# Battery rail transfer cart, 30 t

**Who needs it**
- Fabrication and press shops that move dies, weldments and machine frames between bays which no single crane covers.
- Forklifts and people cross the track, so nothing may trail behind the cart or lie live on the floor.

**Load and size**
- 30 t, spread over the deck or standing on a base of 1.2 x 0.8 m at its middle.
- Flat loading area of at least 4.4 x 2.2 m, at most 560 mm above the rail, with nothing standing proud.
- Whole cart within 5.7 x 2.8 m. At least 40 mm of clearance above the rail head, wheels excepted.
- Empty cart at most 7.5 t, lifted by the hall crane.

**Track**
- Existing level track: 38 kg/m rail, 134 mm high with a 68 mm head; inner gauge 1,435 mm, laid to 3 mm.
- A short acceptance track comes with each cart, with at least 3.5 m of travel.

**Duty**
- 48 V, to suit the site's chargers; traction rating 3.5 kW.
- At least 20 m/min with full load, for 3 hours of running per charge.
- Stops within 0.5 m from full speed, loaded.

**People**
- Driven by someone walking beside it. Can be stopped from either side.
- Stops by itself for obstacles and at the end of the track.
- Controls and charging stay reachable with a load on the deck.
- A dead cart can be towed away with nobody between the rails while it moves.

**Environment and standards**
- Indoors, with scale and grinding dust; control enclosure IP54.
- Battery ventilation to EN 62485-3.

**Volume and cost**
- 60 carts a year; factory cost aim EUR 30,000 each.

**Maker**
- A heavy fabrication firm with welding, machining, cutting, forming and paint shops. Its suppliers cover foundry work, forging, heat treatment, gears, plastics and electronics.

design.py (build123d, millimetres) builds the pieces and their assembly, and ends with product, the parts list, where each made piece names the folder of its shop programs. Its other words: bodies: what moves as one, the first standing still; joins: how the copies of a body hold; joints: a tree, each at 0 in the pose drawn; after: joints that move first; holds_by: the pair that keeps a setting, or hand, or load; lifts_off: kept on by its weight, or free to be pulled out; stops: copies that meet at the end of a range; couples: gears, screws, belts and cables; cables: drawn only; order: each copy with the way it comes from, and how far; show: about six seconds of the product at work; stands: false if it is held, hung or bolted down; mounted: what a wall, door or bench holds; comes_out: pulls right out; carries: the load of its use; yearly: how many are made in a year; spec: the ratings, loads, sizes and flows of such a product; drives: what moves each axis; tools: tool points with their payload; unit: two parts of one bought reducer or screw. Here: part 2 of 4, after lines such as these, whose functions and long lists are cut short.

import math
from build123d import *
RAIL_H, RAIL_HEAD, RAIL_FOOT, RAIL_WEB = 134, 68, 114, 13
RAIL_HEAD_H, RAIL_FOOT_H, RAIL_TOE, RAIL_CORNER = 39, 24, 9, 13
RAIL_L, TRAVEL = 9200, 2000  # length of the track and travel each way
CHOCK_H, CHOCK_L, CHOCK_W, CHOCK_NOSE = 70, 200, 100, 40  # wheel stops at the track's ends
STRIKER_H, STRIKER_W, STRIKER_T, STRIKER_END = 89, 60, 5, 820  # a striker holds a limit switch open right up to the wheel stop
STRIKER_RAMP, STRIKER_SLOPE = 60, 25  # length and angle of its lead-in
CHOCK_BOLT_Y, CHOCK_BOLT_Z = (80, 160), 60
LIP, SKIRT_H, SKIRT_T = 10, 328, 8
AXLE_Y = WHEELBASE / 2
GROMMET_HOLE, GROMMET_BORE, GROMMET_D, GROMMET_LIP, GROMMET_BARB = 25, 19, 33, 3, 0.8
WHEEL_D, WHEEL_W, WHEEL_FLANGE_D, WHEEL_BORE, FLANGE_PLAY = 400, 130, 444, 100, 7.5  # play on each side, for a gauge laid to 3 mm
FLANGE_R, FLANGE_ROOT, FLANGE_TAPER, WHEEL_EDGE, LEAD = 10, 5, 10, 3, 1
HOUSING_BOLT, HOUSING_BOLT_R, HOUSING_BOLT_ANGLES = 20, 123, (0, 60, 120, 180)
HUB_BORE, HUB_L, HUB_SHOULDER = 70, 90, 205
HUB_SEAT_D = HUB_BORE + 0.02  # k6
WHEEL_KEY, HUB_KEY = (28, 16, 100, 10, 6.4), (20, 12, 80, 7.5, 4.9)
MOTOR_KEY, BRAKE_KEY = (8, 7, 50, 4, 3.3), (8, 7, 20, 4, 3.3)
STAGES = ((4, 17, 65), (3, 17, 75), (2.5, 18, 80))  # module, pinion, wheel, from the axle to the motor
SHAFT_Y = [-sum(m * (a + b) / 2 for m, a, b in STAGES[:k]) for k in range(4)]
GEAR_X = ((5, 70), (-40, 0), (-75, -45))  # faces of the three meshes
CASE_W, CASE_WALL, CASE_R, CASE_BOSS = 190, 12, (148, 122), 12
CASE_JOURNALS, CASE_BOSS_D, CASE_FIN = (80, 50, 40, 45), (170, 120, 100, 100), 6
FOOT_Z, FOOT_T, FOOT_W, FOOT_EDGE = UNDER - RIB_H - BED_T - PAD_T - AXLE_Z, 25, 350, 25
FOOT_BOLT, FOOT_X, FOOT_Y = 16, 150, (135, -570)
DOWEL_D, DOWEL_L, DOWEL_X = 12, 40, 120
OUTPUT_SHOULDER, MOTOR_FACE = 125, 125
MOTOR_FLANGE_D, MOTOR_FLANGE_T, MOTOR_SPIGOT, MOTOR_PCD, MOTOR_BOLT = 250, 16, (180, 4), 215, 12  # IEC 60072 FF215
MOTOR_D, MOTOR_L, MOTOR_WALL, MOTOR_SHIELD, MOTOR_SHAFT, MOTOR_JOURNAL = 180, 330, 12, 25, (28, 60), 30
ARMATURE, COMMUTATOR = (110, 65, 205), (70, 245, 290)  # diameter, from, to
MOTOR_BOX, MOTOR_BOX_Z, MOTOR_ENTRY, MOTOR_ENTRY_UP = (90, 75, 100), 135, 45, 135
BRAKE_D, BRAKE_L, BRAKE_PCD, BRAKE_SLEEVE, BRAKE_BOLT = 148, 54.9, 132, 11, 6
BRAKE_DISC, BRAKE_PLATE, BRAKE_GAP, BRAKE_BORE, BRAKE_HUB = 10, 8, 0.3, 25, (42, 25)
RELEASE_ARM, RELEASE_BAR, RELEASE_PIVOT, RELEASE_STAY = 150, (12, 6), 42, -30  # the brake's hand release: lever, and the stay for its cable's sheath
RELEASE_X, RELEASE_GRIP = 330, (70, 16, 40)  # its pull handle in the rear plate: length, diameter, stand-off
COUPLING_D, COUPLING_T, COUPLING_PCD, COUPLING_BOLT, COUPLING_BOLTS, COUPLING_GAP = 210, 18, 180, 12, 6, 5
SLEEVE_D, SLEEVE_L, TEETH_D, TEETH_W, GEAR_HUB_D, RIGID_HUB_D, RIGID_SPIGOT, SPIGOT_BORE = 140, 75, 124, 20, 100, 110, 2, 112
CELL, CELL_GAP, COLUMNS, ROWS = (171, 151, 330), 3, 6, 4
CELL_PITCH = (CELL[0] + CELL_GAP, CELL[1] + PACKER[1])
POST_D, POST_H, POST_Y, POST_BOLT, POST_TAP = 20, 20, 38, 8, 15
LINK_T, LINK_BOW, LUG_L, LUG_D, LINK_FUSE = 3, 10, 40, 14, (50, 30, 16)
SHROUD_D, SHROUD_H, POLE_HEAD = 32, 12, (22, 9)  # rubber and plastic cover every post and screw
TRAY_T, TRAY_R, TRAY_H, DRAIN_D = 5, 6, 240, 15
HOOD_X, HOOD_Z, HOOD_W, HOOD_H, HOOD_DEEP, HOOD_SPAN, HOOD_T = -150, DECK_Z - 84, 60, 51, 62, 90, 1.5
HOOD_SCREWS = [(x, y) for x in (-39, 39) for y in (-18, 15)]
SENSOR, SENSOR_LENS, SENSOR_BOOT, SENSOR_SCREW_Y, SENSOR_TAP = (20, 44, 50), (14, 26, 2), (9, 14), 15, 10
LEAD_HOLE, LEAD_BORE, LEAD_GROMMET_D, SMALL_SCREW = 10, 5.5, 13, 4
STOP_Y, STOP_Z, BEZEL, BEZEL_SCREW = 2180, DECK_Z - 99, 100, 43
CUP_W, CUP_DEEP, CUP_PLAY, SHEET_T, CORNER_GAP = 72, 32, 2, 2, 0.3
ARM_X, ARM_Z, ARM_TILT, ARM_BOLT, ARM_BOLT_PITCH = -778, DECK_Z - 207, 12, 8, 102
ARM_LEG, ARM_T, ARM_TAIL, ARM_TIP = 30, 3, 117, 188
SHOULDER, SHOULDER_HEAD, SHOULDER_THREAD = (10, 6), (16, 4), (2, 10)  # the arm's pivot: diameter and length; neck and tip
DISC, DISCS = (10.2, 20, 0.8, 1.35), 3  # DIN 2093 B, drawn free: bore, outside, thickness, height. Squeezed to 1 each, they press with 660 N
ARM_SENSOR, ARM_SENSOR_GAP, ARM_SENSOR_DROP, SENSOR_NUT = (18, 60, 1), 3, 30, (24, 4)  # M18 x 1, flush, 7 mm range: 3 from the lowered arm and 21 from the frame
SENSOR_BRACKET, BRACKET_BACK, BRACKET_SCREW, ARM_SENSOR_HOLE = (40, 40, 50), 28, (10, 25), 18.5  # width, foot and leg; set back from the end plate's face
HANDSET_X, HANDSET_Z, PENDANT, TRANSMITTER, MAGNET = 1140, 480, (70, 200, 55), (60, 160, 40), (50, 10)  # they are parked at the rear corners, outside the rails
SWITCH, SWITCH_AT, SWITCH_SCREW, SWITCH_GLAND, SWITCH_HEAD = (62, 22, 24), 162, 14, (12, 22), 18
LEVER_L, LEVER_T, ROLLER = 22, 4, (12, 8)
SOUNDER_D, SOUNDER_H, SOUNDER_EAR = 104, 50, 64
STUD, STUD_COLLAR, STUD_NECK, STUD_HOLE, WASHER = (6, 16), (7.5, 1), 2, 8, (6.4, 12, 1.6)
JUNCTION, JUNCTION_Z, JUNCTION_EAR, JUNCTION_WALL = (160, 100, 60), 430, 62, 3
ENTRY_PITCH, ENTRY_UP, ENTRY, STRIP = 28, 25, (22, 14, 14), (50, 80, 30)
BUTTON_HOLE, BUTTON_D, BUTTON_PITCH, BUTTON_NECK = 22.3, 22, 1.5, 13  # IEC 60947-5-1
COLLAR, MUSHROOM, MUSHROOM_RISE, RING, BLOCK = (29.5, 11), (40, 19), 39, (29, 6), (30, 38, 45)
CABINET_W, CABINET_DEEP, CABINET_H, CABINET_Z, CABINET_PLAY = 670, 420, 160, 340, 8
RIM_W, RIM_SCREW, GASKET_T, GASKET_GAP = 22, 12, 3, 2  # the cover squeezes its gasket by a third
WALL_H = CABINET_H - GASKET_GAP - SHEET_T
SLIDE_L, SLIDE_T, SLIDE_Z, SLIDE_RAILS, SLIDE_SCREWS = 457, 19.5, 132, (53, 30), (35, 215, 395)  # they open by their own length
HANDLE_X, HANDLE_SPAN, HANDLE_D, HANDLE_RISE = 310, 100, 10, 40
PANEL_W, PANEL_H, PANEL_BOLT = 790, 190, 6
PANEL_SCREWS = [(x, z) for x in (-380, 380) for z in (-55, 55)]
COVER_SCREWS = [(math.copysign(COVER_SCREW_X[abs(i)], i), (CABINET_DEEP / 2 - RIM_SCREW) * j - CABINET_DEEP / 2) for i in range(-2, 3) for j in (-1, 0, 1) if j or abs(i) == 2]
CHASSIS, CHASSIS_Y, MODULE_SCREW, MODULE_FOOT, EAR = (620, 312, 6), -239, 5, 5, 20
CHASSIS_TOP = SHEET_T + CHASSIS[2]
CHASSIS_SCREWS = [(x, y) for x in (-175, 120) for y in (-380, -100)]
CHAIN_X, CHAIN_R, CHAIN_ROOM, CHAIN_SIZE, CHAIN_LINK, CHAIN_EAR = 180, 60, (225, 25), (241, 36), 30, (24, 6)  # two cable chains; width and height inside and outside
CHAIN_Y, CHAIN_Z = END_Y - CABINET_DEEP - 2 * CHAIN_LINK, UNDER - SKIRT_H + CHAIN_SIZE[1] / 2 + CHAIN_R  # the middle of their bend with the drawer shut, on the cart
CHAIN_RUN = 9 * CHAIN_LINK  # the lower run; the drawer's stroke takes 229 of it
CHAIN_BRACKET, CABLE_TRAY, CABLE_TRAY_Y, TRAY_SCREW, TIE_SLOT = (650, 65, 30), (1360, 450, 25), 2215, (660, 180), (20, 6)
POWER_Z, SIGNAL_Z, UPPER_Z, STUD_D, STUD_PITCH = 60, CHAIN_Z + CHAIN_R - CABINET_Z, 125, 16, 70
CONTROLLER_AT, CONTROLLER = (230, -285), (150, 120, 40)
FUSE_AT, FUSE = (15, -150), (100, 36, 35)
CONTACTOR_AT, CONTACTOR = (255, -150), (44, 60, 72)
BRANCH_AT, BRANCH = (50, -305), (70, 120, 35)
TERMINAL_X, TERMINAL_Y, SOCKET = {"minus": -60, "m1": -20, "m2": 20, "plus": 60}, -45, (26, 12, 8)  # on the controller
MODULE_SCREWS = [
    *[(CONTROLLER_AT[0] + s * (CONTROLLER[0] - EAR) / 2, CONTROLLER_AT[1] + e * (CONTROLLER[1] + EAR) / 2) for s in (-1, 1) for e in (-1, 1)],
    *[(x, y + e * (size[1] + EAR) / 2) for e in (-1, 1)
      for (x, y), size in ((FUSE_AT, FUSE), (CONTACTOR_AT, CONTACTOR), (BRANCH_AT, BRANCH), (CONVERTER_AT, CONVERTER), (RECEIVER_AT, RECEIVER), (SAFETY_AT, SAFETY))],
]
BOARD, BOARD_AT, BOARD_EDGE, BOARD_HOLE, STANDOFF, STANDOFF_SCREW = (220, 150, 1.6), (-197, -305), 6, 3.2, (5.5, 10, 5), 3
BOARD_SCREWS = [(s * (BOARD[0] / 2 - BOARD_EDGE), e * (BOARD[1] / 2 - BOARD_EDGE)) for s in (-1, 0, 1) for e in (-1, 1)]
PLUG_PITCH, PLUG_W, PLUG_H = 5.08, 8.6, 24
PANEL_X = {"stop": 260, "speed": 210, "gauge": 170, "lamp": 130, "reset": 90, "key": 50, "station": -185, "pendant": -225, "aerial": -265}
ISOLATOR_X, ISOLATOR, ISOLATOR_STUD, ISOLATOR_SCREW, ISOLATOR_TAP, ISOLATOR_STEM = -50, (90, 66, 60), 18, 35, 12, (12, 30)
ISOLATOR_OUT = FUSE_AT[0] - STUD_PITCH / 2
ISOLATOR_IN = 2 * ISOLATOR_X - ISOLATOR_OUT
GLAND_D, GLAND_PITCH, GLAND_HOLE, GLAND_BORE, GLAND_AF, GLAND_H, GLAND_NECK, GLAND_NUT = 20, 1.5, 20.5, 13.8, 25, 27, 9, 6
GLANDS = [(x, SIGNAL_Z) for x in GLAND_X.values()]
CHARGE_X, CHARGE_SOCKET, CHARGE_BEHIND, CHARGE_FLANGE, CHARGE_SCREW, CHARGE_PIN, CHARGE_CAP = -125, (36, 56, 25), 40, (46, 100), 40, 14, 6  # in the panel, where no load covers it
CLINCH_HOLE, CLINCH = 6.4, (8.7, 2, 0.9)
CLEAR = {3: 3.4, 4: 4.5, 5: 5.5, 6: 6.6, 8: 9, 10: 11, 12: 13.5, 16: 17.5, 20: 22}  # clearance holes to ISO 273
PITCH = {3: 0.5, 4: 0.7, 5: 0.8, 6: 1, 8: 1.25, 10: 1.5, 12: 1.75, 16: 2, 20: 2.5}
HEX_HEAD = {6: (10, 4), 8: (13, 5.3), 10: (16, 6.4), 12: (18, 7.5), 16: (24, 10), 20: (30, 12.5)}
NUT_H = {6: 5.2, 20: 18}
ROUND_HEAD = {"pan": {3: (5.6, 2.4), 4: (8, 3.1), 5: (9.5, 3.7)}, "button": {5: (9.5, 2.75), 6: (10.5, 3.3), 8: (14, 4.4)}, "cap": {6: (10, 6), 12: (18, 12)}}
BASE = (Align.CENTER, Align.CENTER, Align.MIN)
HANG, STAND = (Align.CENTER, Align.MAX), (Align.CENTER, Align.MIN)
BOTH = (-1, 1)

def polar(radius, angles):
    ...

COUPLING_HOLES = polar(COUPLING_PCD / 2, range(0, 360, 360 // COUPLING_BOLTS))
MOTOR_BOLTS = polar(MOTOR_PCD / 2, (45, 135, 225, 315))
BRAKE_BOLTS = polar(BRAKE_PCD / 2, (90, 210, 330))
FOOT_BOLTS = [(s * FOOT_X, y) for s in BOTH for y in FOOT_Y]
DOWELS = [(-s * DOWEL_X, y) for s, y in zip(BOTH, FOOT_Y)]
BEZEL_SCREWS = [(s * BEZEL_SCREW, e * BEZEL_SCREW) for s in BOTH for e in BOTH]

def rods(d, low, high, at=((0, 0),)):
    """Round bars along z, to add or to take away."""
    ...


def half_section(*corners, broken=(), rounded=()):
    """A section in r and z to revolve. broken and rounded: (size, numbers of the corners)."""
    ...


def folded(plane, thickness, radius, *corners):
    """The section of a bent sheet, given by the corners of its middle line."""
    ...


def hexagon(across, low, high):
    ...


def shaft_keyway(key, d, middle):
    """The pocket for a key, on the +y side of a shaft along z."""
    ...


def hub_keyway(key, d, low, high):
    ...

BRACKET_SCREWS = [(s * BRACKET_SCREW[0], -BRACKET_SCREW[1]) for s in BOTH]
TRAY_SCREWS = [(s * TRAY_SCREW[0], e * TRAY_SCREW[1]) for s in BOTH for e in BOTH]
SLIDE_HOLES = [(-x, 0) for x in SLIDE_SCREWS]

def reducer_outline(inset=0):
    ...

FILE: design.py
def make_reducer_case():
    half, foot = CASE_W / 2, FOOT_Z - FOOT_T
    with BuildPart() as case:
        extrude(reducer_outline(), amount=half, both=True)
        with Locations((SHAFT_Y[3] / 2, FOOT_Z, 0)):
            Box(-SHAFT_Y[3] + CASE_R[1], FOOT_Z / 2, CASE_W, align=(Align.CENTER, Align.MAX, Align.CENTER))
        with Locations(((FOOT_Y[0] + FOOT_Y[-1]) / 2, foot, 0)):
            Box(FOOT_Y[0] - FOOT_Y[-1] + 2 * FOOT_EDGE, FOOT_T, FOOT_W, align=(Align.CENTER, Align.MIN, Align.CENTER))
        for x, d in zip(SHAFT_Y, CASE_BOSS_D):  # bearing bosses and their covers
            add(rods(d, -half - CASE_BOSS, half + CASE_BOSS, [(x, 0)]))
        with Locations(*[((a + b) / 2, 0, 0) for a, b in zip(SHAFT_Y, SHAFT_Y[1:])]):
            Box(CASE_FIN, 2 * CASE_R[1], CASE_W + 2 * CASE_FIN)
        add(rods(MOTOR_FLANGE_D, half, MOTOR_FACE, [(SHAFT_Y[3], 0)]))
        extrude(reducer_outline(CASE_WALL), amount=half - CASE_WALL, both=True, mode=Mode.SUBTRACT)
        add(rods(CASE_JOURNALS[0] + 0.08, -MOTOR_FACE, MOTOR_FACE), mode=Mode.SUBTRACT)
        for x, d in zip(SHAFT_Y[1:], CASE_JOURNALS[1:]):
            add(rods(d + 0.08, -half - 0.5, MOTOR_FACE if x == SHAFT_Y[3] else half + 0.5, [(x, 0)]), mode=Mode.SUBTRACT)
        add(rods(MOTOR_SPIGOT[0] + 0.05, MOTOR_FACE - MOTOR_SPIGOT[1] - 1, MOTOR_FACE, [(SHAFT_Y[3], 0)]), mode=Mode.SUBTRACT)
        add(rods(MOTOR_BOLT, MOTOR_FACE - 2 * MOTOR_BOLT, MOTOR_FACE, [(SHAFT_Y[3] + x, y) for x, y in MOTOR_BOLTS]), mode=Mode.SUBTRACT)
        with BuildSketch(Plane((0, foot, 0), x_dir=(0, 0, 1), z_dir=(0, 1, 0))):
            with Locations(*FOOT_BOLTS):
                Circle(CLEAR[FOOT_BOLT] / 2)
            with Locations(*DOWELS):
                Circle(DOWEL_D / 2)
        extrude(amount=FOOT_T, mode=Mode.SUBTRACT)
    return case.part


def gear_shaft(k):
    # Shaft k of the reducer, 0 being the output; wheel and pinion stand at their pitch circles
    d, room = CASE_JOURNALS[k], CASE_W / 2 - CASE_WALL - 0.2
    with BuildPart() as shaft:
        add(rods(d, -CASE_W / 2, CASE_W / 2))
        for e in BOTH:  # inner rings of its bearings
            add(rods(d + 10, *sorted((e * room, e * (room - 6)))))
        if k < 3:
            add(rods(STAGES[k][0] * STAGES[k][2] - 0.5, *GEAR_X[k]))
        if k > 0:
            add(rods(STAGES[k - 1][0] * STAGES[k - 1][1] - 0.5, *GEAR_X[k - 1]))
    return shaft.part


def make_reducer_output_shaft():
    with BuildPart() as shaft:
        add(gear_shaft(0))
        add(rods(CASE_JOURNALS[0], -OUTPUT_SHOULDER, OUTPUT_SHOULDER))
        add(rods(HUB_SEAT_D, -OUTPUT_SHOULDER - HUB_L, OUTPUT_SHOULDER + HUB_L))
        chamfer(shaft.edges().group_by(Axis.Z)[0] + shaft.edges().group_by(Axis.Z)[-1], LEAD)
        for e in BOTH:
            add(shaft_keyway(HUB_KEY, HUB_BORE, e * (OUTPUT_SHOULDER + HUB_L / 2)), mode=Mode.SUBTRACT)
    return shaft.part


def make_reducer_input_shaft():
    top, floor = MOTOR_FACE - MOTOR_SPIGOT[1] - 2, MOTOR_FACE - MOTOR_SHAFT[1] - 2
    with BuildPart() as shaft:
        add(gear_shaft(3))
        add(rods(CASE_JOURNALS[3], 0, top))
        add(rods(MOTOR_SHAFT[0] + 0.02, floor, top), mode=Mode.SUBTRACT)
        add(hub_keyway(MOTOR_KEY, MOTOR_SHAFT[0], floor, top), mode=Mode.SUBTRACT)
    return shaft.part


def make_motor_stator():
    """Yoke with end shields, four poles, brush holders and terminal box; the flange's face is z = 0."""
    bore = MOTOR_D - 2 * MOTOR_WALL
    with BuildPart() as stator:
        add(rods(MOTOR_D, 0, MOTOR_L))
        add(rods(MOTOR_FLANGE_D, 0, MOTOR_FLANGE_T))
        add(rods(MOTOR_SPIGOT[0], -MOTOR_SPIGOT[1], 0))
        chamfer(stator.edges().group_by(Axis.Z)[0] + stator.edges().group_by(Axis.Z)[-1], LEAD)
        with Locations((0, MOTOR_D / 2 - MOTOR_WALL, MOTOR_BOX_Z)):
            Box(*MOTOR_BOX, align=(Align.CENTER, Align.MIN, Align.CENTER))
        with Locations(*[(MOTOR_BOX[0] / 2, MOTOR_ENTRY_UP, MOTOR_BOX_Z + e * MOTOR_ENTRY / 2) for e in BOTH]):
            Cylinder(GLAND_AF / 2, 2 * GLAND_H, rotation=(0, 90, 0))
        add(rods(bore, MOTOR_SHIELD, MOTOR_L - MOTOR_SHIELD), mode=Mode.SUBTRACT)
        for (d, low, high), width in ((ARMATURE, ARMATURE[0] / 2), (COMMUTATOR, COMMUTATOR[0] / 4)):
            with Locations((0, 0, low)), PolarLocations(bore / 4, 4):
                Box(bore / 2, width, high - low, align=BASE)
            add(rods(d + 1, low, high), mode=Mode.SUBTRACT)
        add(rods(MOTOR_JOURNAL + 0.08, -MOTOR_SPIGOT[1], MOTOR_L), mode=Mode.SUBTRACT)
        add(rods(CLEAR[MOTOR_BOLT], 0, MOTOR_FLANGE_T, MOTOR_BOLTS), mode=Mode.SUBTRACT)
        add(rods(BRAKE_BOLT, MOTOR_L - 2.5 * BRAKE_BOLT, MOTOR_L, BRAKE_BOLTS), mode=Mode.SUBTRACT)
    return stator.part


MOTOR_KEY_Z, BRAKE_KEY_Z = -MOTOR_SHAFT[1] + MOTOR_KEY[2] / 2 + 3, MOTOR_L + BRAKE_HUB[1] / 2


def make_motor_rotor():
    with BuildPart() as rotor:
        add(rods(MOTOR_SHAFT[0], -MOTOR_SHAFT[1], 0))
        add(rods(MOTOR_JOURNAL, 0, MOTOR_L))
        add(rods(BRAKE_BORE + 0.02, MOTOR_L, MOTOR_L + BRAKE_HUB[1] + 5))  # m6
        chamfer(rotor.edges().group_by(Axis.Z)[0] + rotor.edges().group_by(Axis.Z)[-1], LEAD)
        add(rods(MOTOR_JOURNAL + 10, MOTOR_SHIELD + 0.2, MOTOR_L - MOTOR_SHIELD - 0.2))
        add(rods(ARMATURE[0] - 15, ARMATURE[1] - 25, ARMATURE[2] + 25))  # end windings
        add(rods(*ARMATURE))
        add(rods(*COMMUTATOR))
        add(shaft_keyway(MOTOR_KEY, MOTOR_SHAFT[0], MOTOR_KEY_Z), mode=Mode.SUBTRACT)
        add(shaft_keyway(BRAKE_KEY, BRAKE_BORE, BRAKE_KEY_Z), mode=Mode.SUBTRACT)
    return rotor.part


def make_brake_body():
    low = BRAKE_DISC + BRAKE_PLATE + BRAKE_GAP
    with BuildPart() as body:
        add(rods(BRAKE_D, low, BRAKE_L))
        chamfer(body.edges().group_by(Axis.Z)[-1], LEAD)
        add(rods(BRAKE_SLEEVE, 0, low, BRAKE_BOLTS))
        add(rods(BRAKE_HUB[0] + 1, 0, BRAKE_L), mode=Mode.SUBTRACT)
        add(rods(CLEAR[BRAKE_BOLT], 0, BRAKE_L, BRAKE_BOLTS), mode=Mode.SUBTRACT)
    return body.part


def make_brake_lever():
    """The stirrup that lifts the brake when it is drawn toward the motor."""
    (wide, thick), body = RELEASE_BAR, BRAKE_D / 2
    with BuildPart() as lever:
        with BuildSketch(Plane.XY.offset(RELEASE_PIVOT - wide / 2)):
            Circle(body + LEAD + thick)
            with Locations((0, -wide / 2)):
                Rectangle(2 * BRAKE_D, BRAKE_D, align=STAND, mode=Mode.INTERSECT)
            Rectangle(wide, RELEASE_ARM + wide / 2, align=STAND)
            Circle(body + LEAD, mode=Mode.SUBTRACT)
        extrude(amount=wide)
        with Locations((0, 0, RELEASE_PIVOT)):
            Cylinder(thick / 2, BRAKE_D + thick, rotation=(0, 90, 0))
        add(rods(BRAKE_D, 0, BRAKE_L), mode=Mode.SUBTRACT)
    return lever.part


def make_brake_stay():
    """It takes the sheath of the release cable."""
    wide, thick = RELEASE_BAR
    crank, foot = MOTOR_D / 2 + wide, BRAKE_DISC + BRAKE_PLATE + wide
    with BuildPart() as stay:
        extrude(folded(Plane.YZ, thick, thick, (BRAKE_D / 2 - thick, foot), (crank, foot), (crank, RELEASE_STAY), (RELEASE_ARM + wide / 2, RELEASE_STAY)), amount=wide / 2, both=True)
        add(rods(BRAKE_D, 0, BRAKE_L), mode=Mode.SUBTRACT)
    return stay.part


def make_release_handle():
    """Pulled and turned a quarter, it stays out; the switch at the brake's lever keeps the drive off meanwhile."""
    length, d, rise = RELEASE_GRIP
    with BuildPart() as handle:
        add(button_body(BLOCK[2]))
        add(rods(d / 2, 0, rise))
        with Locations((0, 0, rise)):
            Cylinder(d / 2, length, rotation=(0, 90, 0))
        fillet(handle.edges().group_by(Axis.X)[0] + handle.edges().group_by(Axis.X)[-1], d / 4)
    return handle.part


def make_brake_plate():
    low, high = BRAKE_DISC, BRAKE_DISC + BRAKE_PLATE
    with BuildPart() as plate:
        add(rods(BRAKE_D - 1, low, high))
        add(rods(BRAKE_HUB[0] + 1, low, high), mode=Mode.SUBTRACT)
        add(rods(BRAKE_SLEEVE + 0.4, low, high, BRAKE_BOLTS), mode=Mode.SUBTRACT)
    return plate.part


def make_brake_rotor():
    with BuildPart() as rotor:
        add(rods(BRAKE_PCD - BRAKE_SLEEVE - 2, 0.1, BRAKE_DISC - 0.1))
        add(rods(BRAKE_HUB[0], 0.1, BRAKE_HUB[1]))
        add(rods(BRAKE_BORE, 0, BRAKE_HUB[1]), mode=Mode.SUBTRACT)
        add(hub_keyway(BRAKE_KEY, BRAKE_BORE, 0, BRAKE_HUB[1]), mode=Mode.SUBTRACT)
    return rotor.part


def make_gear_hub():
    """The crowned hub of a gear coupling; the flanges meet at z = 0."""
    low, high = -COUPLING_GAP - HUB_L, -COUPLING_GAP
    with BuildPart() as hub:
        revolve(half_section((HUB_BORE / 2, low), (GEAR_HUB_D / 2, low), (GEAR_HUB_D / 2, high), (HUB_BORE / 2, high), broken=[(LEAD, range(4))]), axis=Axis.Z)
        revolve(half_section((GEAR_HUB_D / 2, -2 * TEETH_W), (TEETH_D / 2, -2 * TEETH_W), (TEETH_D / 2, -TEETH_W), (GEAR_HUB_D / 2, -TEETH_W), broken=[(2 * LEAD, (1, 2))]), axis=Axis.Z)
        add(hub_keyway(HUB_KEY, HUB_BORE, low, high), mode=Mode.SUBTRACT)
    return hub.part


def make_gear_sleeve():
    with BuildPart() as sleeve:
        revolve(half_section((TEETH_D / 2, 0), (COUPLING_D / 2, 0), (COUPLING_D / 2, -COUPLING_T), (SLEEVE_D / 2, -COUPLING_T), (SLEEVE_D / 2, -SLEEVE_L), (GEAR_HUB_D / 2 + 0.5, -SLEEVE_L),
                             (GEAR_HUB_D / 2 + 0.5, TEETH_W - SLEEVE_L), (TEETH_D / 2, TEETH_W - SLEEVE_L), broken=[(LEAD, (1, 2)), (WHEEL_EDGE, (4,))]), axis=Axis.Z)
        add(rods(COUPLING_BOLT, -COUPLING_T, 0, COUPLING_HOLES), mode=Mode.SUBTRACT)
    return sleeve.part


def make_rigid_hub():
    """Its spigot is a ring that stands clear of the crowned hub."""
    spigot, ring = TEETH_D / 2 - 0.03, SPIGOT_BORE / 2
    with BuildPart() as hub:
        revolve(half_section((HUB_BORE / 2, 0), (ring, 0), (ring, -RIGID_SPIGOT), (spigot, -RIGID_SPIGOT), (spigot, 0), (COUPLING_D / 2, 0), (COUPLING_D / 2, COUPLING_T), (RIGID_HUB_D / 2, COUPLING_T),
                             (RIGID_HUB_D / 2, HUB_L), (HUB_BORE / 2, HUB_L), broken=[(LEAD / 2, (3,)), (LEAD, (5, 6, 8, 9))]), axis=Axis.Z)
        add(rods(CLEAR[COUPLING_BOLT], 0, COUPLING_T, COUPLING_HOLES), mode=Mode.SUBTRACT)
        add(hub_keyway(HUB_KEY, HUB_BORE, 0, HUB_L), mode=Mode.SUBTRACT)
    return hub.part


# ---- Battery


def make_cell():
    posts = [(0, e * POST_Y) for e in BOTH]
    with BuildPart() as cell:
        with BuildSketch():
            RectangleRounded(CELL[0], CELL[1], TRAY_R)
        extrude(amount=CELL[2])
        add(rods(POST_D, CELL[2], CELL[2] + POST_H, posts))
        add(rods(1.5 * POST_D, CELL[2], CELL[2] + POST_H / 2))  # valve
        add(rods(POST_BOLT, CELL[2] + POST_H - POST_TAP, CELL[2] + POST_H, posts), mode=Mode.SUBTRACT)
    return cell.part


def shrouded(lead, eyes):
    """A lead that ends in moulded cups, which cover the post below z = 0 and the rim of the screw above it."""
    with BuildPart() as link:
        add(lead)
        add(rods(SHROUD_D, LEAD - POST_H, SHROUD_H, eyes))
        add(rods(POST_D + LEAD, -POST_H, 0, eyes), mode=Mode.SUBTRACT)
        add(rods(CLEAR[POST_BOLT], 0, LINK_T, eyes), mode=Mode.SUBTRACT)
        add(rods(POLE_HEAD[0] + LEAD, LINK_T, LUG_D, eyes), mode=Mode.SUBTRACT)
    return link.part


def make_link(span):
    """The bow in its flexible cable takes up the cells' tolerance."""
    with BuildPart() as lead:
        with BuildLine(Plane.XY.offset(LINK_T)) as way:
            ThreePointArc((-span / 2, 0), (0, LINK_BOW), (span / 2, 0))
        with BuildSketch(Plane(way.line @ 0, z_dir=way.line % 0)):
            Circle(LUG_D / 2)
        sweep()
    return shrouded(lead.part, [(s * span / 2, 0) for s in BOTH])


def make_battery_fuse():
    with BuildPart() as fuse:
        add(make_link(CELL_PITCH[0]))
        with Locations((0, LINK_BOW, LINK_T)):
            Box(*LINK_FUSE)
    return fuse.part


def make_cable_lug():
    with BuildPart() as barrel:
        with BuildSketch(Plane.XZ.offset(-LUG_L)):
            with Locations((0, LUG_D / 2)):
                Circle(LUG_D / 2)
        extrude(amount=LUG_L - SHROUD_D / 3)
    return shrouded(barrel.part, [(0, 0)])


def make_pole_screw():
    d, high = POLE_HEAD
    with BuildPart() as screw:
        add(rods(d, 0, high / 3))
        add(hexagon(HEX_HEAD[12][0], high / 3, high))
        add(rods(POST_BOLT, -2 * POST_BOLT, 0))
    return screw.part


# ---- Fittings on the skirts: z = 0 lies on the plate, y is up


def make_sensor_hood():
    side, top, bend = (HOOD_W - HOOD_T) / 2, (HOOD_H - HOOD_T) / 2, 2 * HOOD_T
    with BuildPart() as hood:
        extrude(folded(Plane.XY.offset(bend), HOOD_T, HOOD_T, (-side, -HOOD_H / 2), (-side, top), (side, top), (side, -HOOD_H / 2)), amount=HOOD_DEEP - bend, dir=(0, 0, 1))
        for s in BOTH:
            extrude(folded(Plane.XZ.offset(HOOD_H / 2), HOOD_T, HOOD_T, (s * side, 2 * bend), (s * side, HOOD_T / 2), (s * HOOD_SPAN / 2, HOOD_T / 2)), amount=HOOD_H - bend - HOOD_T, dir=(0, 1, 0))
        add(rods(CLEAR[SMALL_SCREW], 0, HOOD_T, HOOD_SCREWS), mode=Mode.SUBTRACT)
    return hood.part


def make_sensor():
    with BuildPart() as sensor:
        Box(*SENSOR, align=BASE)
        fillet(sensor.edges().filter_by(Axis.Z), 2)
        add(rods(SENSOR_BOOT[0], -SENSOR_BOOT[1], 0))  # the moulded boot of its lead
        add(rods(SMALL_SCREW, 0, SENSOR_TAP, [(0, e * SENSOR_SCREW_Y) for e in BOTH]), mode=Mode.SUBTRACT)
    return sensor.part


def make_sensor_lens():
    with BuildPart() as lens:
        with BuildSketch():
            SlotOverall(SENSOR_LENS[1], SENSOR_LENS[0], rotation=90)
        extrude(amount=SENSOR_LENS[2])
    return lens.part


def make_stop_bezel():
    with BuildPart() as bezel:
        with BuildSketch():
            RectangleRounded(BEZEL, BEZEL, SHEET_T)
            RectangleRounded(CUP_W - 2 * SHEET_T, CUP_W - 2 * SHEET_T, SHEET_T / 2, mode=Mode.SUBTRACT)
            with Locations(*BEZEL_SCREWS):
                Circle(CLEAR[SMALL_SCREW] / 2, mode=Mode.SUBTRACT)
        extrude(amount=SHEET_T)
    return bezel.part


CUP_FLOOR, CUP_WALL, CUP_SHOULDER = CUP_W - 4 * SHEET_T, CUP_W - 2 * SHEET_T - 2 * CORNER_GAP, 3 * SHEET_T


def make_stop_cup():
    """A folded pan whose walls close its corners."""
    side, floor = (CUP_W - SHEET_T) / 2, SHEET_T / 2
    with BuildPart() as cup:
        for plane in (Plane.XZ, Plane.YZ):
            extrude(folded(plane, SHEET_T, SHEET_T, (-side, CUP_DEEP), (-side, floor), (side, floor), (side, CUP_DEEP)), amount=CUP_FLOOR / 2, both=True)
        with Locations((0, 0, CUP_SHOULDER)), PolarLocations(side, 4):
            Box(SHEET_T, CUP_WALL, CUP_DEEP - CUP_SHOULDER, align=BASE)
        add(rods(BUTTON_HOLE, 0, SHEET_T), mode=Mode.SUBTRACT)
    return cup.part


SWITCH_Z = ARM_T + 1 + SWITCH[2] / 2
SWITCH_SCREWS = [SWITCH_AT - SWITCH_HEAD / 2 + e * SWITCH_SCREW for e in BOTH]
LEVER_AT = ((SWITCH[0] - SWITCH_HEAD) / 2, -SWITCH[1] / 2 - LEVER_T)
PIVOT_HOLE = SHOULDER[0] + 0.2


def make_switch_arm():
    """An angle along x. It is stowed for lifting; for running it hangs upright, and the stop bolt goes through it into the plate."""
    with BuildPart() as arm:
        with BuildSketch(Plane.YZ.offset(-ARM_TAIL)):
            with Locations((-ARM_LEG / 2, 0)):
                Rectangle(ARM_LEG, ARM_T, align=Align.MIN)
                Rectangle(ARM_T, ARM_LEG, align=Align.MIN)
        extrude(amount=ARM_TAIL + ARM_TIP)
        add(rods(PIVOT_HOLE, 0, ARM_T), mode=Mode.SUBTRACT)
        add(rods(CLEAR[ARM_BOLT], 0, ARM_T, [(ARM_BOLT_PITCH, 0)]), mode=Mode.SUBTRACT)
        with BuildSketch(Plane.XZ.offset(ARM_LEG / 2)):
            with Locations(*[(x, SWITCH_Z) for x in SWITCH_SCREWS]):
                Circle(CLEAR[SMALL_SCREW] / 2)
        extrude(amount=-ARM_T, mode=Mode.SUBTRACT)
    return arm.part


def make_shoulder_screw():
    """Its shoulder is tightened on the plate, so that the arm can't turn it."""
    (d, long), (across, high), (neck, tip) = SHOULDER, SHOULDER_HEAD, SHOULDER_THREAD
    with BuildPart() as screw:
        add(rods(across, long, long + high))
        fillet(screw.edges().group_by(Axis.Z)[-1], high / 2)
        add(rods(d, 0, long))
        add(rods(ARM_BOLT - 1.4 * PITCH[ARM_BOLT], -neck, 0))
        add(rods(ARM_BOLT, -tip, -neck))
        add(hexagon(d / 2, long + LEAD, long + high), mode=Mode.SUBTRACT)
    return screw.part


def make_disc_spring():
    bore, outside, thick, high = DISC
    with BuildPart() as disc:
        revolve(half_section((outside / 2, 0), (outside / 2, thick), (bore / 2, high), (bore / 2, high - thick)), axis=Axis.Z)
    return disc.part


def make_arm_sensor():
    """Its face is z = 0."""
    d, length, _ = ARM_SENSOR
    with BuildPart() as sensor:
        add(rods(d, -length, 0))
        chamfer(sensor.edges().filter_by(GeomType.CIRCLE), LEAD / 2)
    return sensor.part


def make_sensor_nut():
    with BuildPart() as nut:
        add(hexagon(SENSOR_NUT[0], 0, SENSOR_NUT[1]))
        add(rods(ARM_SENSOR[0], 0, SENSOR_NUT[1]), mode=Mode.SUBTRACT)
    return nut.part


def make_sensor_bracket():
    """Its foot lies under an end flange at z = 0; two nuts set the sensor's gap in its leg."""
    (width, foot, leg), middle = SENSOR_BRACKET, -SHEET_T / 2
    with BuildPart() as bracket:
        extrude(folded(Plane.YZ, SHEET_T, SHEET_T, (-foot, middle), (middle, middle), (middle, -leg)), amount=width / 2, both=True)
        add(rods(CLEAR[MODULE_SCREW], -SHEET_T, 0, BRACKET_SCREWS), mode=Mode.SUBTRACT)
        with BuildSketch(Plane.XZ):
            with Locations((0, -ARM_SENSOR_DROP)):
                Circle(ARM_SENSOR_HOLE / 2)
        extrude(amount=SHEET_T, mode=Mode.SUBTRACT)
    return bracket.part


def make_handset(size):
    """Pendant or transmitter: a stop button over two travel buttons, which give slow speed half pressed and full speed pressed home."""
    # Housing and buttons are one piece
    width, height, deep = size
    with BuildPart() as handset:
        with BuildSketch():
            RectangleRounded(width, height, width / 5)
        extrude(amount=deep)
        fillet(handset.edges().group_by(Axis.Z)[-1], width / 10)
        add(rods(BUTTON_D, deep, deep + COLLAR[1] / 2, [(0, k * height / 4) for k in (-1, 0, 1)]))
        add(rods(COLLAR[0], deep + COLLAR[1] / 2, deep + MUSHROOM[1], [(0, height / 4)]))
        fillet(handset.edges().group_by(Axis.Z)[-1], MUSHROOM[1] / 3)
    return handset.part


def make_handset_magnet():
    with BuildPart() as magnet:
        add(rods(MAGNET[0], 0, MAGNET[1]))
        chamfer(magnet.edges().group_by(Axis.Z)[0], LEAD)
    return magnet.part


def make_limit_switch():
    with BuildPart() as switch:
        Box(*SWITCH)
        fillet(switch.edges().filter_by(Axis.X), 2)
        with Locations((-SWITCH[0] / 2 - SWITCH_GLAND[1] / 2, 0, 0)):
            Cylinder(SWITCH_GLAND[0] / 2, SWITCH_GLAND[1], rotation=(0, 90, 0))
        with BuildSketch(Plane.XZ):  # the lever's shaft
            with Locations((LEVER_AT[0], 0)):
                Circle(ROLLER[0] / 2)
        extrude(amount=-LEVER_AT[1])
        with BuildSketch(Plane.XZ.offset(-SWITCH[1] / 2)):
            with Locations(*[(x - SWITCH_AT, 0) for x in SWITCH_SCREWS]):
                Circle(SMALL_SCREW / 2)
        extrude(amount=SENSOR_TAP, mode=Mode.SUBTRACT)
    return switch.part


def make_switch_lever():
    with BuildPart() as lever:
        with BuildSketch():
            SlotCenterPoint((LEVER_L / 2, 0), (0, 0), ROLLER[0] - 2)
        extrude(amount=LEVER_T)
        add(rods(ROLLER[0], LEVER_T, LEVER_T + ROLLER[1], [(LEVER_L, 0)]))
    return lever.part


def make_sounder():
    with BuildPart() as sounder:
        add(rods(SOUNDER_D, 0, SOUNDER_H))
        fillet(sounder.edges().group_by(Axis.Z)[-1], SOUNDER_H / 4)
        with BuildSketch():
            SlotCenterToCenter(2 * SOUNDER_EAR, EAR, rotation=90)
        extrude(amount=MODULE_FOOT)
        Cone(SOUNDER_D / 2 - 4, EAR / 2, SOUNDER_H / 2, align=BASE, mode=Mode.SUBTRACT)  # horn
        add(rods(STUD_HOLE, 0, MODULE_FOOT, [(0, e * SOUNDER_EAR) for e in BOTH]), mode=Mode.SUBTRACT)
    return sounder.part


ENTRIES = [(1, ENTRY_PITCH), (1, 0), (1, -ENTRY_PITCH), (-1, 0), (-1, -ENTRY_PITCH)]
TERMINALS, WIRE_SLOT = 16, 3


def make_junction_box():
    width, height, deep = JUNCTION
    with BuildPart() as box:
        with BuildSketch():
            RectangleRounded(width, height, 2 * JUNCTION_WALL)
        extrude(amount=deep)
        with BuildSketch():
            SlotCenterToCenter(2 * JUNCTION_EAR, EAR, rotation=90)
        extrude(amount=MODULE_FOOT)
        with Locations(*[(s * width / 2, y, ENTRY_UP) for s, y in ENTRIES]):
            Cylinder(ENTRY[0] / 2, 2 * ENTRY[2], rotation=(0, 90, 0))
        with Locations((0, 0, JUNCTION_WALL)):
            Box(width - 2 * JUNCTION_WALL, height - 2 * JUNCTION_WALL, deep, align=BASE, mode=Mode.SUBTRACT)
        with Locations(*[(s * width / 2, y, ENTRY_UP) for s, y in ENTRIES]):
            Cylinder(ENTRY[1] / 2, 2 * ENTRY[2], rotation=(0, 90, 0), mode=Mode.SUBTRACT)
        add(rods(STUD_HOLE, 0, MODULE_FOOT, [(0, e * JUNCTION_EAR) for e in BOTH]), mode=Mode.SUBTRACT)
    return box.part


def make_junction_lid():
    with BuildPart() as lid:
        with BuildSketch():
            RectangleRounded(JUNCTION[0], JUNCTION[1], 2 * JUNCTION_WALL)
        extrude(amount=JUNCTION_WALL)
    return lid.part


def make_terminal_strip():
    with BuildPart() as strip:
        Box(*STRIP, align=BASE)
        with Locations((0, 0, STRIP[2])), GridLocations(STRIP[0] / 2, STRIP[1] / TERMINALS, 2, TERMINALS):
            Box(WIRE_SLOT, WIRE_SLOT, 2 * WIRE_SLOT, mode=Mode.SUBTRACT)
    return strip.part

def make_grommet(wall, sizes=(GROMMET_HOLE, GROMMET_BORE, GROMMET_D)):
    """Pushed in until its head lies on z = 0 and its barb springs out behind the wall."""
    (hole, bore, head), tip = [d / 2 for d in sizes], wall + GROMMET_LIP
    with BuildPart() as grommet:
        revolve(half_section((bore, -GROMMET_LIP), (head, -GROMMET_LIP), (head, 0), (hole, 0), (hole, wall), (hole + GROMMET_BARB, wall), (hole - GROMMET_BARB, tip), (bore, tip),
                             broken=[(LEAD, (0, 1, 7))]), axis=Axis.Z)
    return grommet.part


# ---- Buttons and lamps for 22 mm holes: the collar seats on z = 0


def button_body(behind=BUTTON_NECK):
    with BuildPart() as body:
        add(rods(COLLAR[0], 0, COLLAR[1]))
        chamfer(body.edges().group_by(Axis.Z)[-1], LEAD)
        add(rods(BUTTON_D, -behind, 0))
    return body.part


def make_stop_head():
    with BuildPart() as head:
        add(rods(MUSHROOM[0], MUSHROOM_RISE - MUSHROOM[1], MUSHROOM_RISE))
        fillet(head.edges().group_by(Axis.Z)[-1], MUSHROOM[1] / 2)
        add(rods(BUTTON_D - 4, COLLAR[1], MUSHROOM_RISE - MUSHROOM[1]))
    return head.part


def make_operator(grip, behind=BUTTON_NECK):
    """grip: a round cap (diameter, height), or a handle or key (width, length, height)."""
    # Body and grip are one piece
    with BuildPart() as operator:
        add(button_body(behind))
        with Locations((0, 0, COLLAR[1])):
            if len(grip) == 2:
                Cylinder(grip[0] / 2, grip[1], align=BASE)
            else:
                Box(*grip, align=BASE)
        chamfer(operator.edges().group_by(Axis.Z)[-1], LEAD / 2)
    return operator.part


def make_fixing_ring():
    with BuildPart() as ring:
        add(hexagon(RING[0] - 2, -RING[1], 0))
        add(rods(BUTTON_D, -RING[1], 0), mode=Mode.SUBTRACT)
    return ring.part


def make_contact_block():
    with BuildPart() as block:
        add(rods(RING[0], -RING[1], 0))
        with Locations((0, 0, -BLOCK[2])):
            Box(BLOCK[0], BLOCK[1], BLOCK[2] - RING[1], align=BASE)
            with GridLocations(BLOCK[0] / 2, BLOCK[1] - 10, 2, 2):  # terminal screws
                Cylinder(3, 4, mode=Mode.SUBTRACT)
        add(rods(BUTTON_D, -BUTTON_NECK, 0), mode=Mode.SUBTRACT)
    return block.part


# ---- Control cabinet

BEND = 2 * SHEET_T  # outside radius of the cabinet's bends
SIDE_NUTS = [(x - SKIRT_T, SLIDE_Z) for x, _ in SLIDE_HOLES]  # y and z
HANDLE_SCREWS = [(s * HANDLE_X, e * HANDLE_SPAN / 2) for s in BOTH for e in BOTH]


def make_cabinet():
    """Floor and sides. Back, panel and rim are seam welded to it all round, so that the box is tight to IP54."""
    side, floor = (CABINET_W - SHEET_T) / 2, SHEET_T / 2
    with BuildPart() as cabinet:
        extrude(folded(Plane.XZ, SHEET_T, SHEET_T, (-side, WALL_H), (-side, floor), (side, floor), (side, WALL_H)), amount=CABINET_DEEP - SHEET_T, dir=(0, -1, 0))
        add(rods(CLEAR[MODULE_SCREW], 0, SHEET_T, CHASSIS_SCREWS), mode=Mode.SUBTRACT)
        with BuildSketch(Plane.YZ):
            with Locations(*SIDE_NUTS):
                Circle(CLINCH_HOLE / 2)
        extrude(amount=CABINET_W / 2, both=True, mode=Mode.SUBTRACT)
    return cabinet.part


def make_cabinet_back():
    with BuildPart() as back:
        with BuildSketch() as outline:
            Rectangle(CABINET_W, WALL_H, align=STAND)
            fillet(outline.vertices().group_by(Axis.Y)[0], BEND)
            with Locations(*GLANDS):
                Circle(GLAND_HOLE / 2, mode=Mode.SUBTRACT)
        extrude(amount=SHEET_T)
    return back.part


def rim_frame(thickness, hole, inset=0):
    """The ring round the cabinet's top, with the holes for the cover's screws."""
    with BuildPart() as frame:
        with BuildSketch():
            with Locations((0, -CABINET_DEEP / 2)):
                Rectangle(CABINET_W - 2 * inset, CABINET_DEEP - 2 * inset)
                RectangleRounded(CABINET_W - 2 * RIM_W, CABINET_DEEP - 2 * RIM_W, SHEET_T, mode=Mode.SUBTRACT)
            with Locations(*COVER_SCREWS):
                Circle(hole / 2, mode=Mode.SUBTRACT)
        extrude(amount=thickness)
    return frame.part


def make_cabinet_rim():
    return rim_frame(SHEET_T, CLINCH_HOLE)


def make_cover_gasket():
    """Drawn free."""
    return rim_frame(GASKET_T, MODULE_SCREW, SHEET_T)


CHAIN_EAR_X = (CHAIN_SIZE[0] + CHAIN_EAR[0]) / 2
CHAIN_SCREW_X = [s * CHAIN_X + side * CHAIN_EAR_X for s in BOTH for side in BOTH]
MOVING_EARS, FIXED_EARS = [[(s * CHAIN_EAR_X, y) for s in BOTH] for y in (CHAIN_LINK / 2, CHAIN_RUN - CHAIN_LINK / 2)]
SHELF_NUTS = [(x, -1.5 * CHAIN_LINK) for x in CHAIN_SCREW_X]
CHAIN_FEET = [(x, CHAIN_Y + FIXED_EARS[0][1] - CABLE_TRAY_Y) for x in CHAIN_SCREW_X]
TIE_SLOTS = [(s * x, y) for s in BOTH for x in (370, 460, 550) for y in (-150, -50, 50)] + [(s * x, y) for s in BOTH for x in (50, 200, 350, 500) for y in (100, 200)]


def chain_band(height):
    """The chain's side view about the middle of its bend: a short upper run from the drawer, and a long lower one."""
    with BuildSketch() as band:
        Circle(CHAIN_R + height / 2)
        Circle(CHAIN_R - height / 2, mode=Mode.SUBTRACT)
        Rectangle(2 * CHAIN_R, 4 * CHAIN_R, align=(Align.MIN, Align.CENTER), mode=Mode.SUBTRACT)
        for z, run in ((CHAIN_R, CHAIN_LINK), (-CHAIN_R, CHAIN_RUN)):
            with Locations((0, z)):
                Rectangle(run, height, align=(Align.MIN, Align.CENTER))
    return Plane.YZ * band.sketch


def make_cable_chain():
    """It rolls on the tray as the drawer comes out, and folds the cables back as it goes in."""
    # Its links are drawn as one piece
    top, (ear, thick) = CHAIN_R + CHAIN_SIZE[1] / 2, CHAIN_EAR
    with BuildPart() as chain:
        extrude(chain_band(CHAIN_SIZE[1]), amount=CHAIN_SIZE[0] / 2, both=True)
        extrude(chain_band(CHAIN_ROOM[1]), amount=CHAIN_ROOM[0] / 2, both=True, mode=Mode.SUBTRACT)
        with BuildSketch(Plane.YZ):  # gaps between the links' cross bars
            with Locations(*[(y, -CHAIN_R) for y in range(0, CHAIN_RUN, CHAIN_LINK)]):
                Rectangle(CHAIN_LINK / 2, CHAIN_R)
            with PolarLocations(CHAIN_R, 6, 90, 180):
                Rectangle(CHAIN_R, CHAIN_LINK / 2)
        extrude(amount=CHAIN_ROOM[0] / 2, both=True, mode=Mode.SUBTRACT)
        for places, low, hole in ((MOVING_EARS, top - thick, CLEAR[MODULE_SCREW]), (FIXED_EARS, -top, MODULE_SCREW)):
            with Locations(*[(x, y, low) for x, y in places]):
                Box(ear, ear, thick, align=BASE)
            add(rods(hole, low, low + thick, places), mode=Mode.SUBTRACT)
    return chain.part


def make_chain_bracket():
    """Spot welded on the cabinet's back at y = 0; the chains hang under its shelf at z = 0."""
    (width, shelf, leg), middle = CHAIN_BRACKET, SHEET_T / 2
    with BuildPart() as bracket:
        extrude(folded(Plane.YZ, SHEET_T, SHEET_T, (-shelf, middle), (-middle, middle), (-middle, leg)), amount=width / 2, both=True)
        add(rods(CLINCH_HOLE, 0, SHEET_T, SHELF_NUTS), mode=Mode.SUBTRACT)
    return bracket.part


def make_cable_tray():
    """Screwed under the rear end flanges at z = 0. It bears the chains and the cables beyond them; its slots take ties and drain it."""
    width, length, lip = CABLE_TRAY
    edge, middle = (length - SHEET_T) / 2, -SHEET_T / 2
    with BuildPart() as tray:
        extrude(folded(Plane.YZ, SHEET_T, SHEET_T, (-edge, -lip), (-edge, middle), (edge, middle), (edge, -lip)), amount=width / 2, both=True)
        add(rods(CLEAR[MODULE_SCREW], -SHEET_T, 0, TRAY_SCREWS + CHAIN_FEET), mode=Mode.SUBTRACT)
        with BuildSketch():
            with Locations(*TIE_SLOTS):
                SlotOverall(*TIE_SLOT)
        extrude(amount=-SHEET_T, mode=Mode.SUBTRACT)
    return tray.part


def slide_rail(height, web, reach, flange, hole):
    """A channel from x = 0 backward. Its web lies at z = web, and its flanges reach up or down from there."""
    way = math.copysign(1, reach)
    with BuildPart() as rail:
        with BuildSketch(Plane.YZ):
            with Locations((0, web + reach / 2)):
                Rectangle(height, abs(reach))
            with Locations((0, web + reach / 2 + way * SHEET_T)):
                Rectangle(height - 2 * flange, abs(reach), mode=Mode.SUBTRACT)
        extrude(amount=-SLIDE_L)
        add(rods(hole, 0, SLIDE_T, SLIDE_HOLES), mode=Mode.SUBTRACT)
    return rail.part


def make_slide_outer_rail():
    return slide_rail(SLIDE_RAILS[0], 0, 7 * SHEET_T, SHEET_T, CLEAR[MODULE_SCREW])


def make_slide_middle_rail():
    """The outer rail's screws go in through its holes."""
    # Its two rows of balls and its catches are drawn as solid flanges
    height = SLIDE_RAILS[0] - 2 * SHEET_T
    return slide_rail(height, 3 * SHEET_T, 5 * SHEET_T, (height - SLIDE_RAILS[1]) / 2, 2 * CLEAR[MODULE_SCREW])


def make_slide_inner_rail():
    return slide_rail(SLIDE_RAILS[1], SLIDE_T, -4 * SHEET_T, SHEET_T, CLEAR[MODULE_SCREW])


def make_handle():
    feet = [(0, e * HANDLE_SPAN / 2) for e in BOTH]
    with BuildPart() as handle:
        with BuildLine(Plane.YZ):
            FilletPolyline((feet[0][1], 0), (feet[0][1], HANDLE_RISE), (feet[1][1], HANDLE_RISE), (feet[1][1], 0), radius=1.5 * HANDLE_D)
        with BuildSketch():
            with Locations(feet[0]):
                Circle(HANDLE_D / 2)
        sweep()
        add(rods(MODULE_SCREW, 0, ISOLATOR_TAP, feet), mode=Mode.SUBTRACT)
    return handle.part


CHARGE_SCREWS = [(0, e * CHARGE_SCREW) for e in BOTH]


def make_cabinet_cover():
    with BuildPart() as cover:
        with BuildSketch():
            with Locations((0, -CABINET_DEEP / 2)):
                RectangleRounded(CABINET_W, CABINET_DEEP - SHEET_T, SHEET_T)
            with Locations(*COVER_SCREWS):
                Circle(CLEAR[MODULE_SCREW] / 2, mode=Mode.SUBTRACT)
        extrude(amount=SHEET_T)
    return cover.part


def make_control_panel():
    """Seen from behind the cart, so its x runs against the cart's."""
    with BuildPart() as panel:
        with BuildSketch():
            RectangleRounded(PANEL_W, PANEL_H, BEND)
            with Locations((-CHARGE_X, 0)):
                RectangleRounded(CHARGE_SOCKET[0] + LEAD, CHARGE_SOCKET[1] + LEAD, SHEET_T, mode=Mode.SUBTRACT)
            for d, places in ((BUTTON_HOLE, [(-x, 0) for x in PANEL_X.values()]), (CLEAR[PANEL_BOLT], PANEL_SCREWS), (ISOLATOR_STEM[0] + 1, [(-ISOLATOR_X, 0)]),
                              (CLEAR[MODULE_SCREW], [(s * ISOLATOR_SCREW - ISOLATOR_X, 0) for s in BOTH] + HANDLE_SCREWS), (CLINCH_HOLE, [(x - CHARGE_X, y) for x, y in CHARGE_SCREWS])):
                with Locations(*places):
                    Circle(d / 2, mode=Mode.SUBTRACT)
        extrude(amount=SHEET_T)
    return panel.part


STANDOFFS = [(BOARD_AT[0] + x, BOARD_AT[1] + y) for x, y in BOARD_SCREWS]


def make_chassis_plate():
    with BuildPart() as plate:
        with BuildSketch():
            with Locations((0, CHASSIS_Y)):
                RectangleRounded(CHASSIS[0], CHASSIS[1], BEND)
        extrude(amount=CHASSIS[2])
        add(rods(MODULE_SCREW, 0, CHASSIS[2], MODULE_SCREWS + CHASSIS_SCREWS), mode=Mode.SUBTRACT)
        add(rods(STANDOFF_SCREW, 0, CHASSIS[2], STANDOFFS), mode=Mode.SUBTRACT)
    return plate.part


def make_relay_board():
    with BuildPart() as board:
        Box(*BOARD, align=BASE)
        add(rods(BOARD_HOLE, 0, BOARD[2], BOARD_SCREWS), mode=Mode.SUBTRACT)
    return board.part


def make_plug(ways):
    """A keyed plug in its upright header."""
    with BuildPart() as plug:
        Box(ways * PLUG_PITCH + 2, PLUG_W, PLUG_H / 2, align=BASE)
        Box(ways * PLUG_PITCH, PLUG_W - 1, PLUG_H, align=BASE)
        with Locations((0, PLUG_W / 2, 0.75 * PLUG_H)), GridLocations(PLUG_PITCH, 0, ways, 1):
            Box(3, 3, 3, mode=Mode.SUBTRACT)
    return plug.part


def module(size, screws):
    """A housing on a foot, with the screws' holes in its ears."""
    with BuildPart() as housing:
        Box(*size, align=BASE)
        chamfer(housing.edges().group_by(Axis.Z)[-1], 2 * LEAD)
        Box(max(size[0], 2 * max(x for x, _ in screws) + EAR), max(size[1], 2 * max(y for _, y in screws) + EAR), MODULE_FOOT, align=BASE)
        add(rods(CLEAR[MODULE_SCREW], 0, MODULE_FOOT, screws), mode=Mode.SUBTRACT)
    return housing.part


def ears(size):
    return [(0, e * (size[1] + EAR) / 2) for e in BOTH]


TERMINAL_H = POWER_Z - CHASSIS_TOP + STUD_D / 2


def make_motor_controller():
    with BuildPart() as controller:
        add(module(CONTROLLER, [(s * (CONTROLLER[0] - EAR) / 2, y) for s in BOTH for _, y in ears(CONTROLLER)]))
        add(rods(STUD_D, CONTROLLER[2], TERMINAL_H, [(x, TERMINAL_Y) for x in TERMINAL_X.values()]))
        with Locations((0, -TERMINAL_Y, CONTROLLER[2])):
            Box(*SOCKET, align=BASE)
    return controller.part


POWER_STUDS = [(s * STUD_PITCH / 2, 0) for s in BOTH]


def make_main_fuse():
    with BuildPart() as fuse:
        add(module(FUSE, ears(FUSE)))
        add(rods(STUD_D, FUSE[2], TERMINAL_H, POWER_STUDS))
        with Locations((0, 0, FUSE[2])):
            Box(STUD_PITCH, EAR, MODULE_FOOT, align=BASE)
    return fuse.part


def make_contactor():
    """The socket on top takes the coil and the mirror contact."""
    with BuildPart() as contactor:
        add(module(CONTACTOR, ears(CONTACTOR)))
        Box(STUD_PITCH + EAR, 1.5 * EAR, FUSE[2], align=BASE)
        add(rods(STUD_D, FUSE[2], TERMINAL_H, POWER_STUDS))
        with Locations((0, 0, CONTACTOR[2])):
            Box(*SOCKET, align=BASE)
    return contactor.part


BRANCH_STUDS = [(0, e * (BRANCH[1] / 2 - STUD_D)) for e in BOTH]  # charging socket, feed
BRANCH_SOCKETS = [(s * (BRANCH[0] - EAR) / 2, 0) for s in BOTH]  # converter; key line and gauge


def make_branch_fuses():
    with BuildPart() as block:
        add(module(BRANCH, ears(BRANCH)))
        add(rods(STUD_D, BRANCH[2], TERMINAL_H, BRANCH_STUDS))
        with Locations(*[(x, y, BRANCH[2]) for x, y in BRANCH_SOCKETS]):
            Box(SOCKET[1], SOCKET[0], SOCKET[2], align=BASE)
    return block.part


def make_plugged_module(size):
    """Converter, radio receiver and safety relay: a socket at each end of the top."""
    with BuildPart() as unit:
        add(module(size, ears(size)))
        with Locations(*[(0, e * (size[1] - EAR) / 2, size[2]) for e in BOTH]):
            Box(*SOCKET, align=BASE)
    return unit.part


ISOLATOR_STUDS = [(ISOLATOR_X - x, POWER_Z - CABINET_H / 2) for x in (ISOLATOR_IN, ISOLATOR_OUT)]


def make_isolator():
    with BuildPart() as isolator:
        with Locations((0, 0, -ISOLATOR[2])):
            Box(*ISOLATOR, align=BASE)
        fillet(isolator.edges().filter_by(Axis.Z), BEND)
        add(rods(ISOLATOR_STEM[0], 0, ISOLATOR_STEM[1]))
        add(rods(STUD_D, -ISOLATOR[2] - ISOLATOR_STUD, -ISOLATOR[2], ISOLATOR_STUDS))
        add(rods(MODULE_SCREW, -ISOLATOR_TAP, 0, [(s * ISOLATOR_SCREW, 0) for s in BOTH]), mode=Mode.SUBTRACT)
    return isolator.part


def make_isolator_knob():
    low = ISOLATOR_STEM[1] - MUSHROOM[1] / 2
    with BuildPart() as knob:
        add(rods(1.25 * MUSHROOM[0], low, low + MUSHROOM[1]))
        fillet(knob.edges().group_by(Axis.Z)[-1], MUSHROOM[1] / 2)
        add(rods(ISOLATOR_STEM[0], low, ISOLATOR_STEM[1]), mode=Mode.SUBTRACT)
    return knob.part


def make_charging_socket():
    """Its flange seals on the panel at z = 0."""
    width, height, rise = CHARGE_SOCKET
    with BuildPart() as socket:
        with BuildSketch(Plane.XY.offset(-CHARGE_BEHIND)):
            RectangleRounded(width, height, SHEET_T)
        extrude(amount=CHARGE_BEHIND + rise)
        with BuildSketch():
            RectangleRounded(*CHARGE_FLANGE, BEND)
        extrude(amount=MODULE_FOOT)
        add(rods(CLEAR[MODULE_SCREW], 0, MODULE_FOOT, CHARGE_SCREWS), mode=Mode.SUBTRACT)
        add(rods(width / 2, 0, rise, [(0, e * CHARGE_PIN) for e in BOTH]), mode=Mode.SUBTRACT)
    return socket.part


def make_socket_cap():
    """It seals the socket's mouth and springs shut when the plug is drawn."""
    # Its hinge is left out
    with BuildPart() as cap:
        Box(*CHARGE_SOCKET[:2], CHARGE_CAP, align=BASE)
        chamfer(cap.edges().group_by(Axis.Z)[-1], 2 * LEAD)
    return cap.part


def make_gland():
    with BuildPart() as gland:
        add(rods(GLAND_D, -GLAND_NECK, 0))
        add(rods(GLAND_AF - 1, 0, GLAND_H))
        fillet(gland.edges().group_by(Axis.Z)[-1], BEND)
        add(hexagon(GLAND_AF, 0, 2 * GLAND_H / 3))
        add(rods(GLAND_BORE, -GLAND_NECK, GLAND_H), mode=Mode.SUBTRACT)
    return gland.part


def make_gland_nut():
    with BuildPart() as nut:
        add(hexagon(GLAND_AF + 1, -GLAND_NUT, 0))
        add(rods(GLAND_D, -GLAND_NUT, 0), mode=Mode.SUBTRACT)
    return nut.part


# ---- Track


def rail_section():
    head, foot, web, neck = RAIL_HEAD / 2, RAIL_FOOT / 2, RAIL_WEB / 2, RAIL_H - RAIL_HEAD_H
    with BuildSketch() as section:
        Polygon((0, 0), (foot, 0), (foot, RAIL_TOE), (web, RAIL_FOOT_H), (web, neck), (head, neck + RAIL_TOE), (head, RAIL_H), (0, RAIL_H), align=None)
        fillet(section.vertices().sort_by_distance((head, RAIL_H, 0))[0], RAIL_CORNER)
        mirror(about=Plane.YZ)
    return Plane.XZ * section.sketch


CHOCK_Y = AXLE_Y + TRAVEL + math.sqrt((WHEEL_D / 2) ** 2 - (WHEEL_D / 2 - CHOCK_H) ** 2)


def make_rail():
    with BuildPart() as rail:
        extrude(rail_section(), amount=RAIL_L / 2, both=True)
        with BuildSketch(Plane.YZ):
            with Locations(*[(e * (CHOCK_Y + y), CHOCK_BOLT_Z) for e in BOTH for y in CHOCK_BOLT_Y]):
                Circle(CLEAR[HOUSING_BOLT] / 2)
        extrude(amount=RAIL_WEB, both=True, mode=Mode.SUBTRACT)
    return rail.part


CHEEK_Z = RAIL_FOOT_H + RAIL_TOE
CHOCK_HOLES = [(y, CHOCK_BOLT_Z) for y in CHOCK_BOLT_Y]


def make_wheel_stop():
    """A block on the rail's head, with cheeks that are bolted through its web. The wheel meets its nose at y = 0."""
    with BuildPart() as stop:
        with Locations((0, CHOCK_NOSE, CHEEK_Z)):
            Box(CHOCK_W, CHOCK_L - CHOCK_NOSE, RAIL_H + CHOCK_H - CHEEK_Z, align=(Align.CENTER, Align.MIN, Align.MIN))
        with Locations((0, 0, RAIL_H)):
            Box(RAIL_HEAD, CHOCK_NOSE, CHOCK_H, align=(Align.CENTER, Align.MIN, Align.MIN))
        extrude(rail_section(), amount=CHOCK_L, both=True, mode=Mode.SUBTRACT)
        with BuildSketch(Plane.YZ):
            with Locations(*CHOCK_HOLES):
                Circle(CLEAR[HOUSING_BOLT] / 2)
        extrude(amount=CHOCK_W, both=True, mode=Mode.SUBTRACT)
    return stop.part


STRIKER_TOP, STRIKER_KNEE = RAIL_H + STRIKER_H, CHOCK_NOSE + STRIKER_RAMP
STRIKER_FLAT, STRIKER_EAR = 2 * STRIKER_T, RAIL_H  # where the top's bend ends; height of the ear for the first bolt


def make_striker():
    """A folded angle on a wheel stop's outer cheek, x = 0. The roller climbs its lead-in 670 before the wheel meets the stop."""
    middle, top, start = STRIKER_T / 2, STRIKER_TOP - STRIKER_T / 2, STRIKER_KNEE + 2 * STRIKER_T
    (run, drop), = polar(STRIKER_RAMP, [STRIKER_SLOPE])
    with BuildPart() as striker:
        extrude(folded(Plane.XZ.offset(-start), STRIKER_T, STRIKER_T, (middle, CHEEK_Z), (middle, top), (STRIKER_W, top)), amount=STRIKER_END - start, dir=(0, 1, 0))
        extrude(folded(Plane.YZ.offset(STRIKER_FLAT), STRIKER_T, STRIKER_T, (STRIKER_KNEE - run, top - drop), (STRIKER_KNEE, top), (start, top)), amount=STRIKER_W - STRIKER_FLAT, dir=(1, 0, 0))
        with Locations((0, CHOCK_NOSE, CHEEK_Z)):
            Box(STRIKER_T, start - CHOCK_NOSE, STRIKER_EAR - CHEEK_Z, align=Align.MIN)
        with BuildSketch(Plane.YZ):
            with Locations(*CHOCK_HOLES):
                Circle(CLEAR[HOUSING_BOLT] / 2)
        extrude(amount=STRIKER_T, mode=Mode.SUBTRACT)
    return striker.part


# ---- Fasteners: a screw bears on z = 0 and points to -z


def make_hex_bolt(d, length):
    across, high = HEX_HEAD[d]
    with BuildPart() as bolt:
        add(hexagon(across, 0, high))
        add(rods(d, -length, 0))
    return bolt.part


def make_screw(kind, d, length):
    across, high = ROUND_HEAD[kind][d]
    with BuildPart() as screw:
        add(rods(across, 0, high))
        fillet(screw.edges().group_by(Axis.Z)[-1], (0.1 if kind == "cap" else 0.7) * high)
        add(rods(d, -length, 0))
        if kind == "pan":
            with Locations((0, 0, high)):
                Box(d, d / 4, high, mode=Mode.SUBTRACT)
                Box(d / 4, d, high, mode=Mode.SUBTRACT)
        else:
            add(hexagon((0.83 if kind == "cap" else 0.63) * d, 0.45 * high, high), mode=Mode.SUBTRACT)
    return screw.part


def make_set_screw(d, length):
    with BuildPart() as screw:
        add(rods(d, -length, 0))
        add(hexagon(d / 2, -0.4 * d, 0), mode=Mode.SUBTRACT)
    return screw.part


def make_nut(d):
    across, high = HEX_HEAD[d][0], NUT_H[d]
    with BuildPart() as nut:
        add(hexagon(across, 0, high))
        add(rods(d, 0, high), mode=Mode.SUBTRACT)
    return nut.part


def make_washer(bore, outside, thickness):
    with BuildPart() as washer:
        add(rods(outside, 0, thickness))
        add(rods(bore, 0, thickness), mode=Mode.SUBTRACT)
    return washer.part


def make_clinch_nut():
    with BuildPart() as nut:
        add(rods(CLINCH[0], 0, CLINCH[1]))
        add(rods(CLINCH_HOLE, -CLINCH[2], 0))
        add(rods(MODULE_SCREW, -CLINCH[2], CLINCH[1]), mode=Mode.SUBTRACT)
    return nut.part
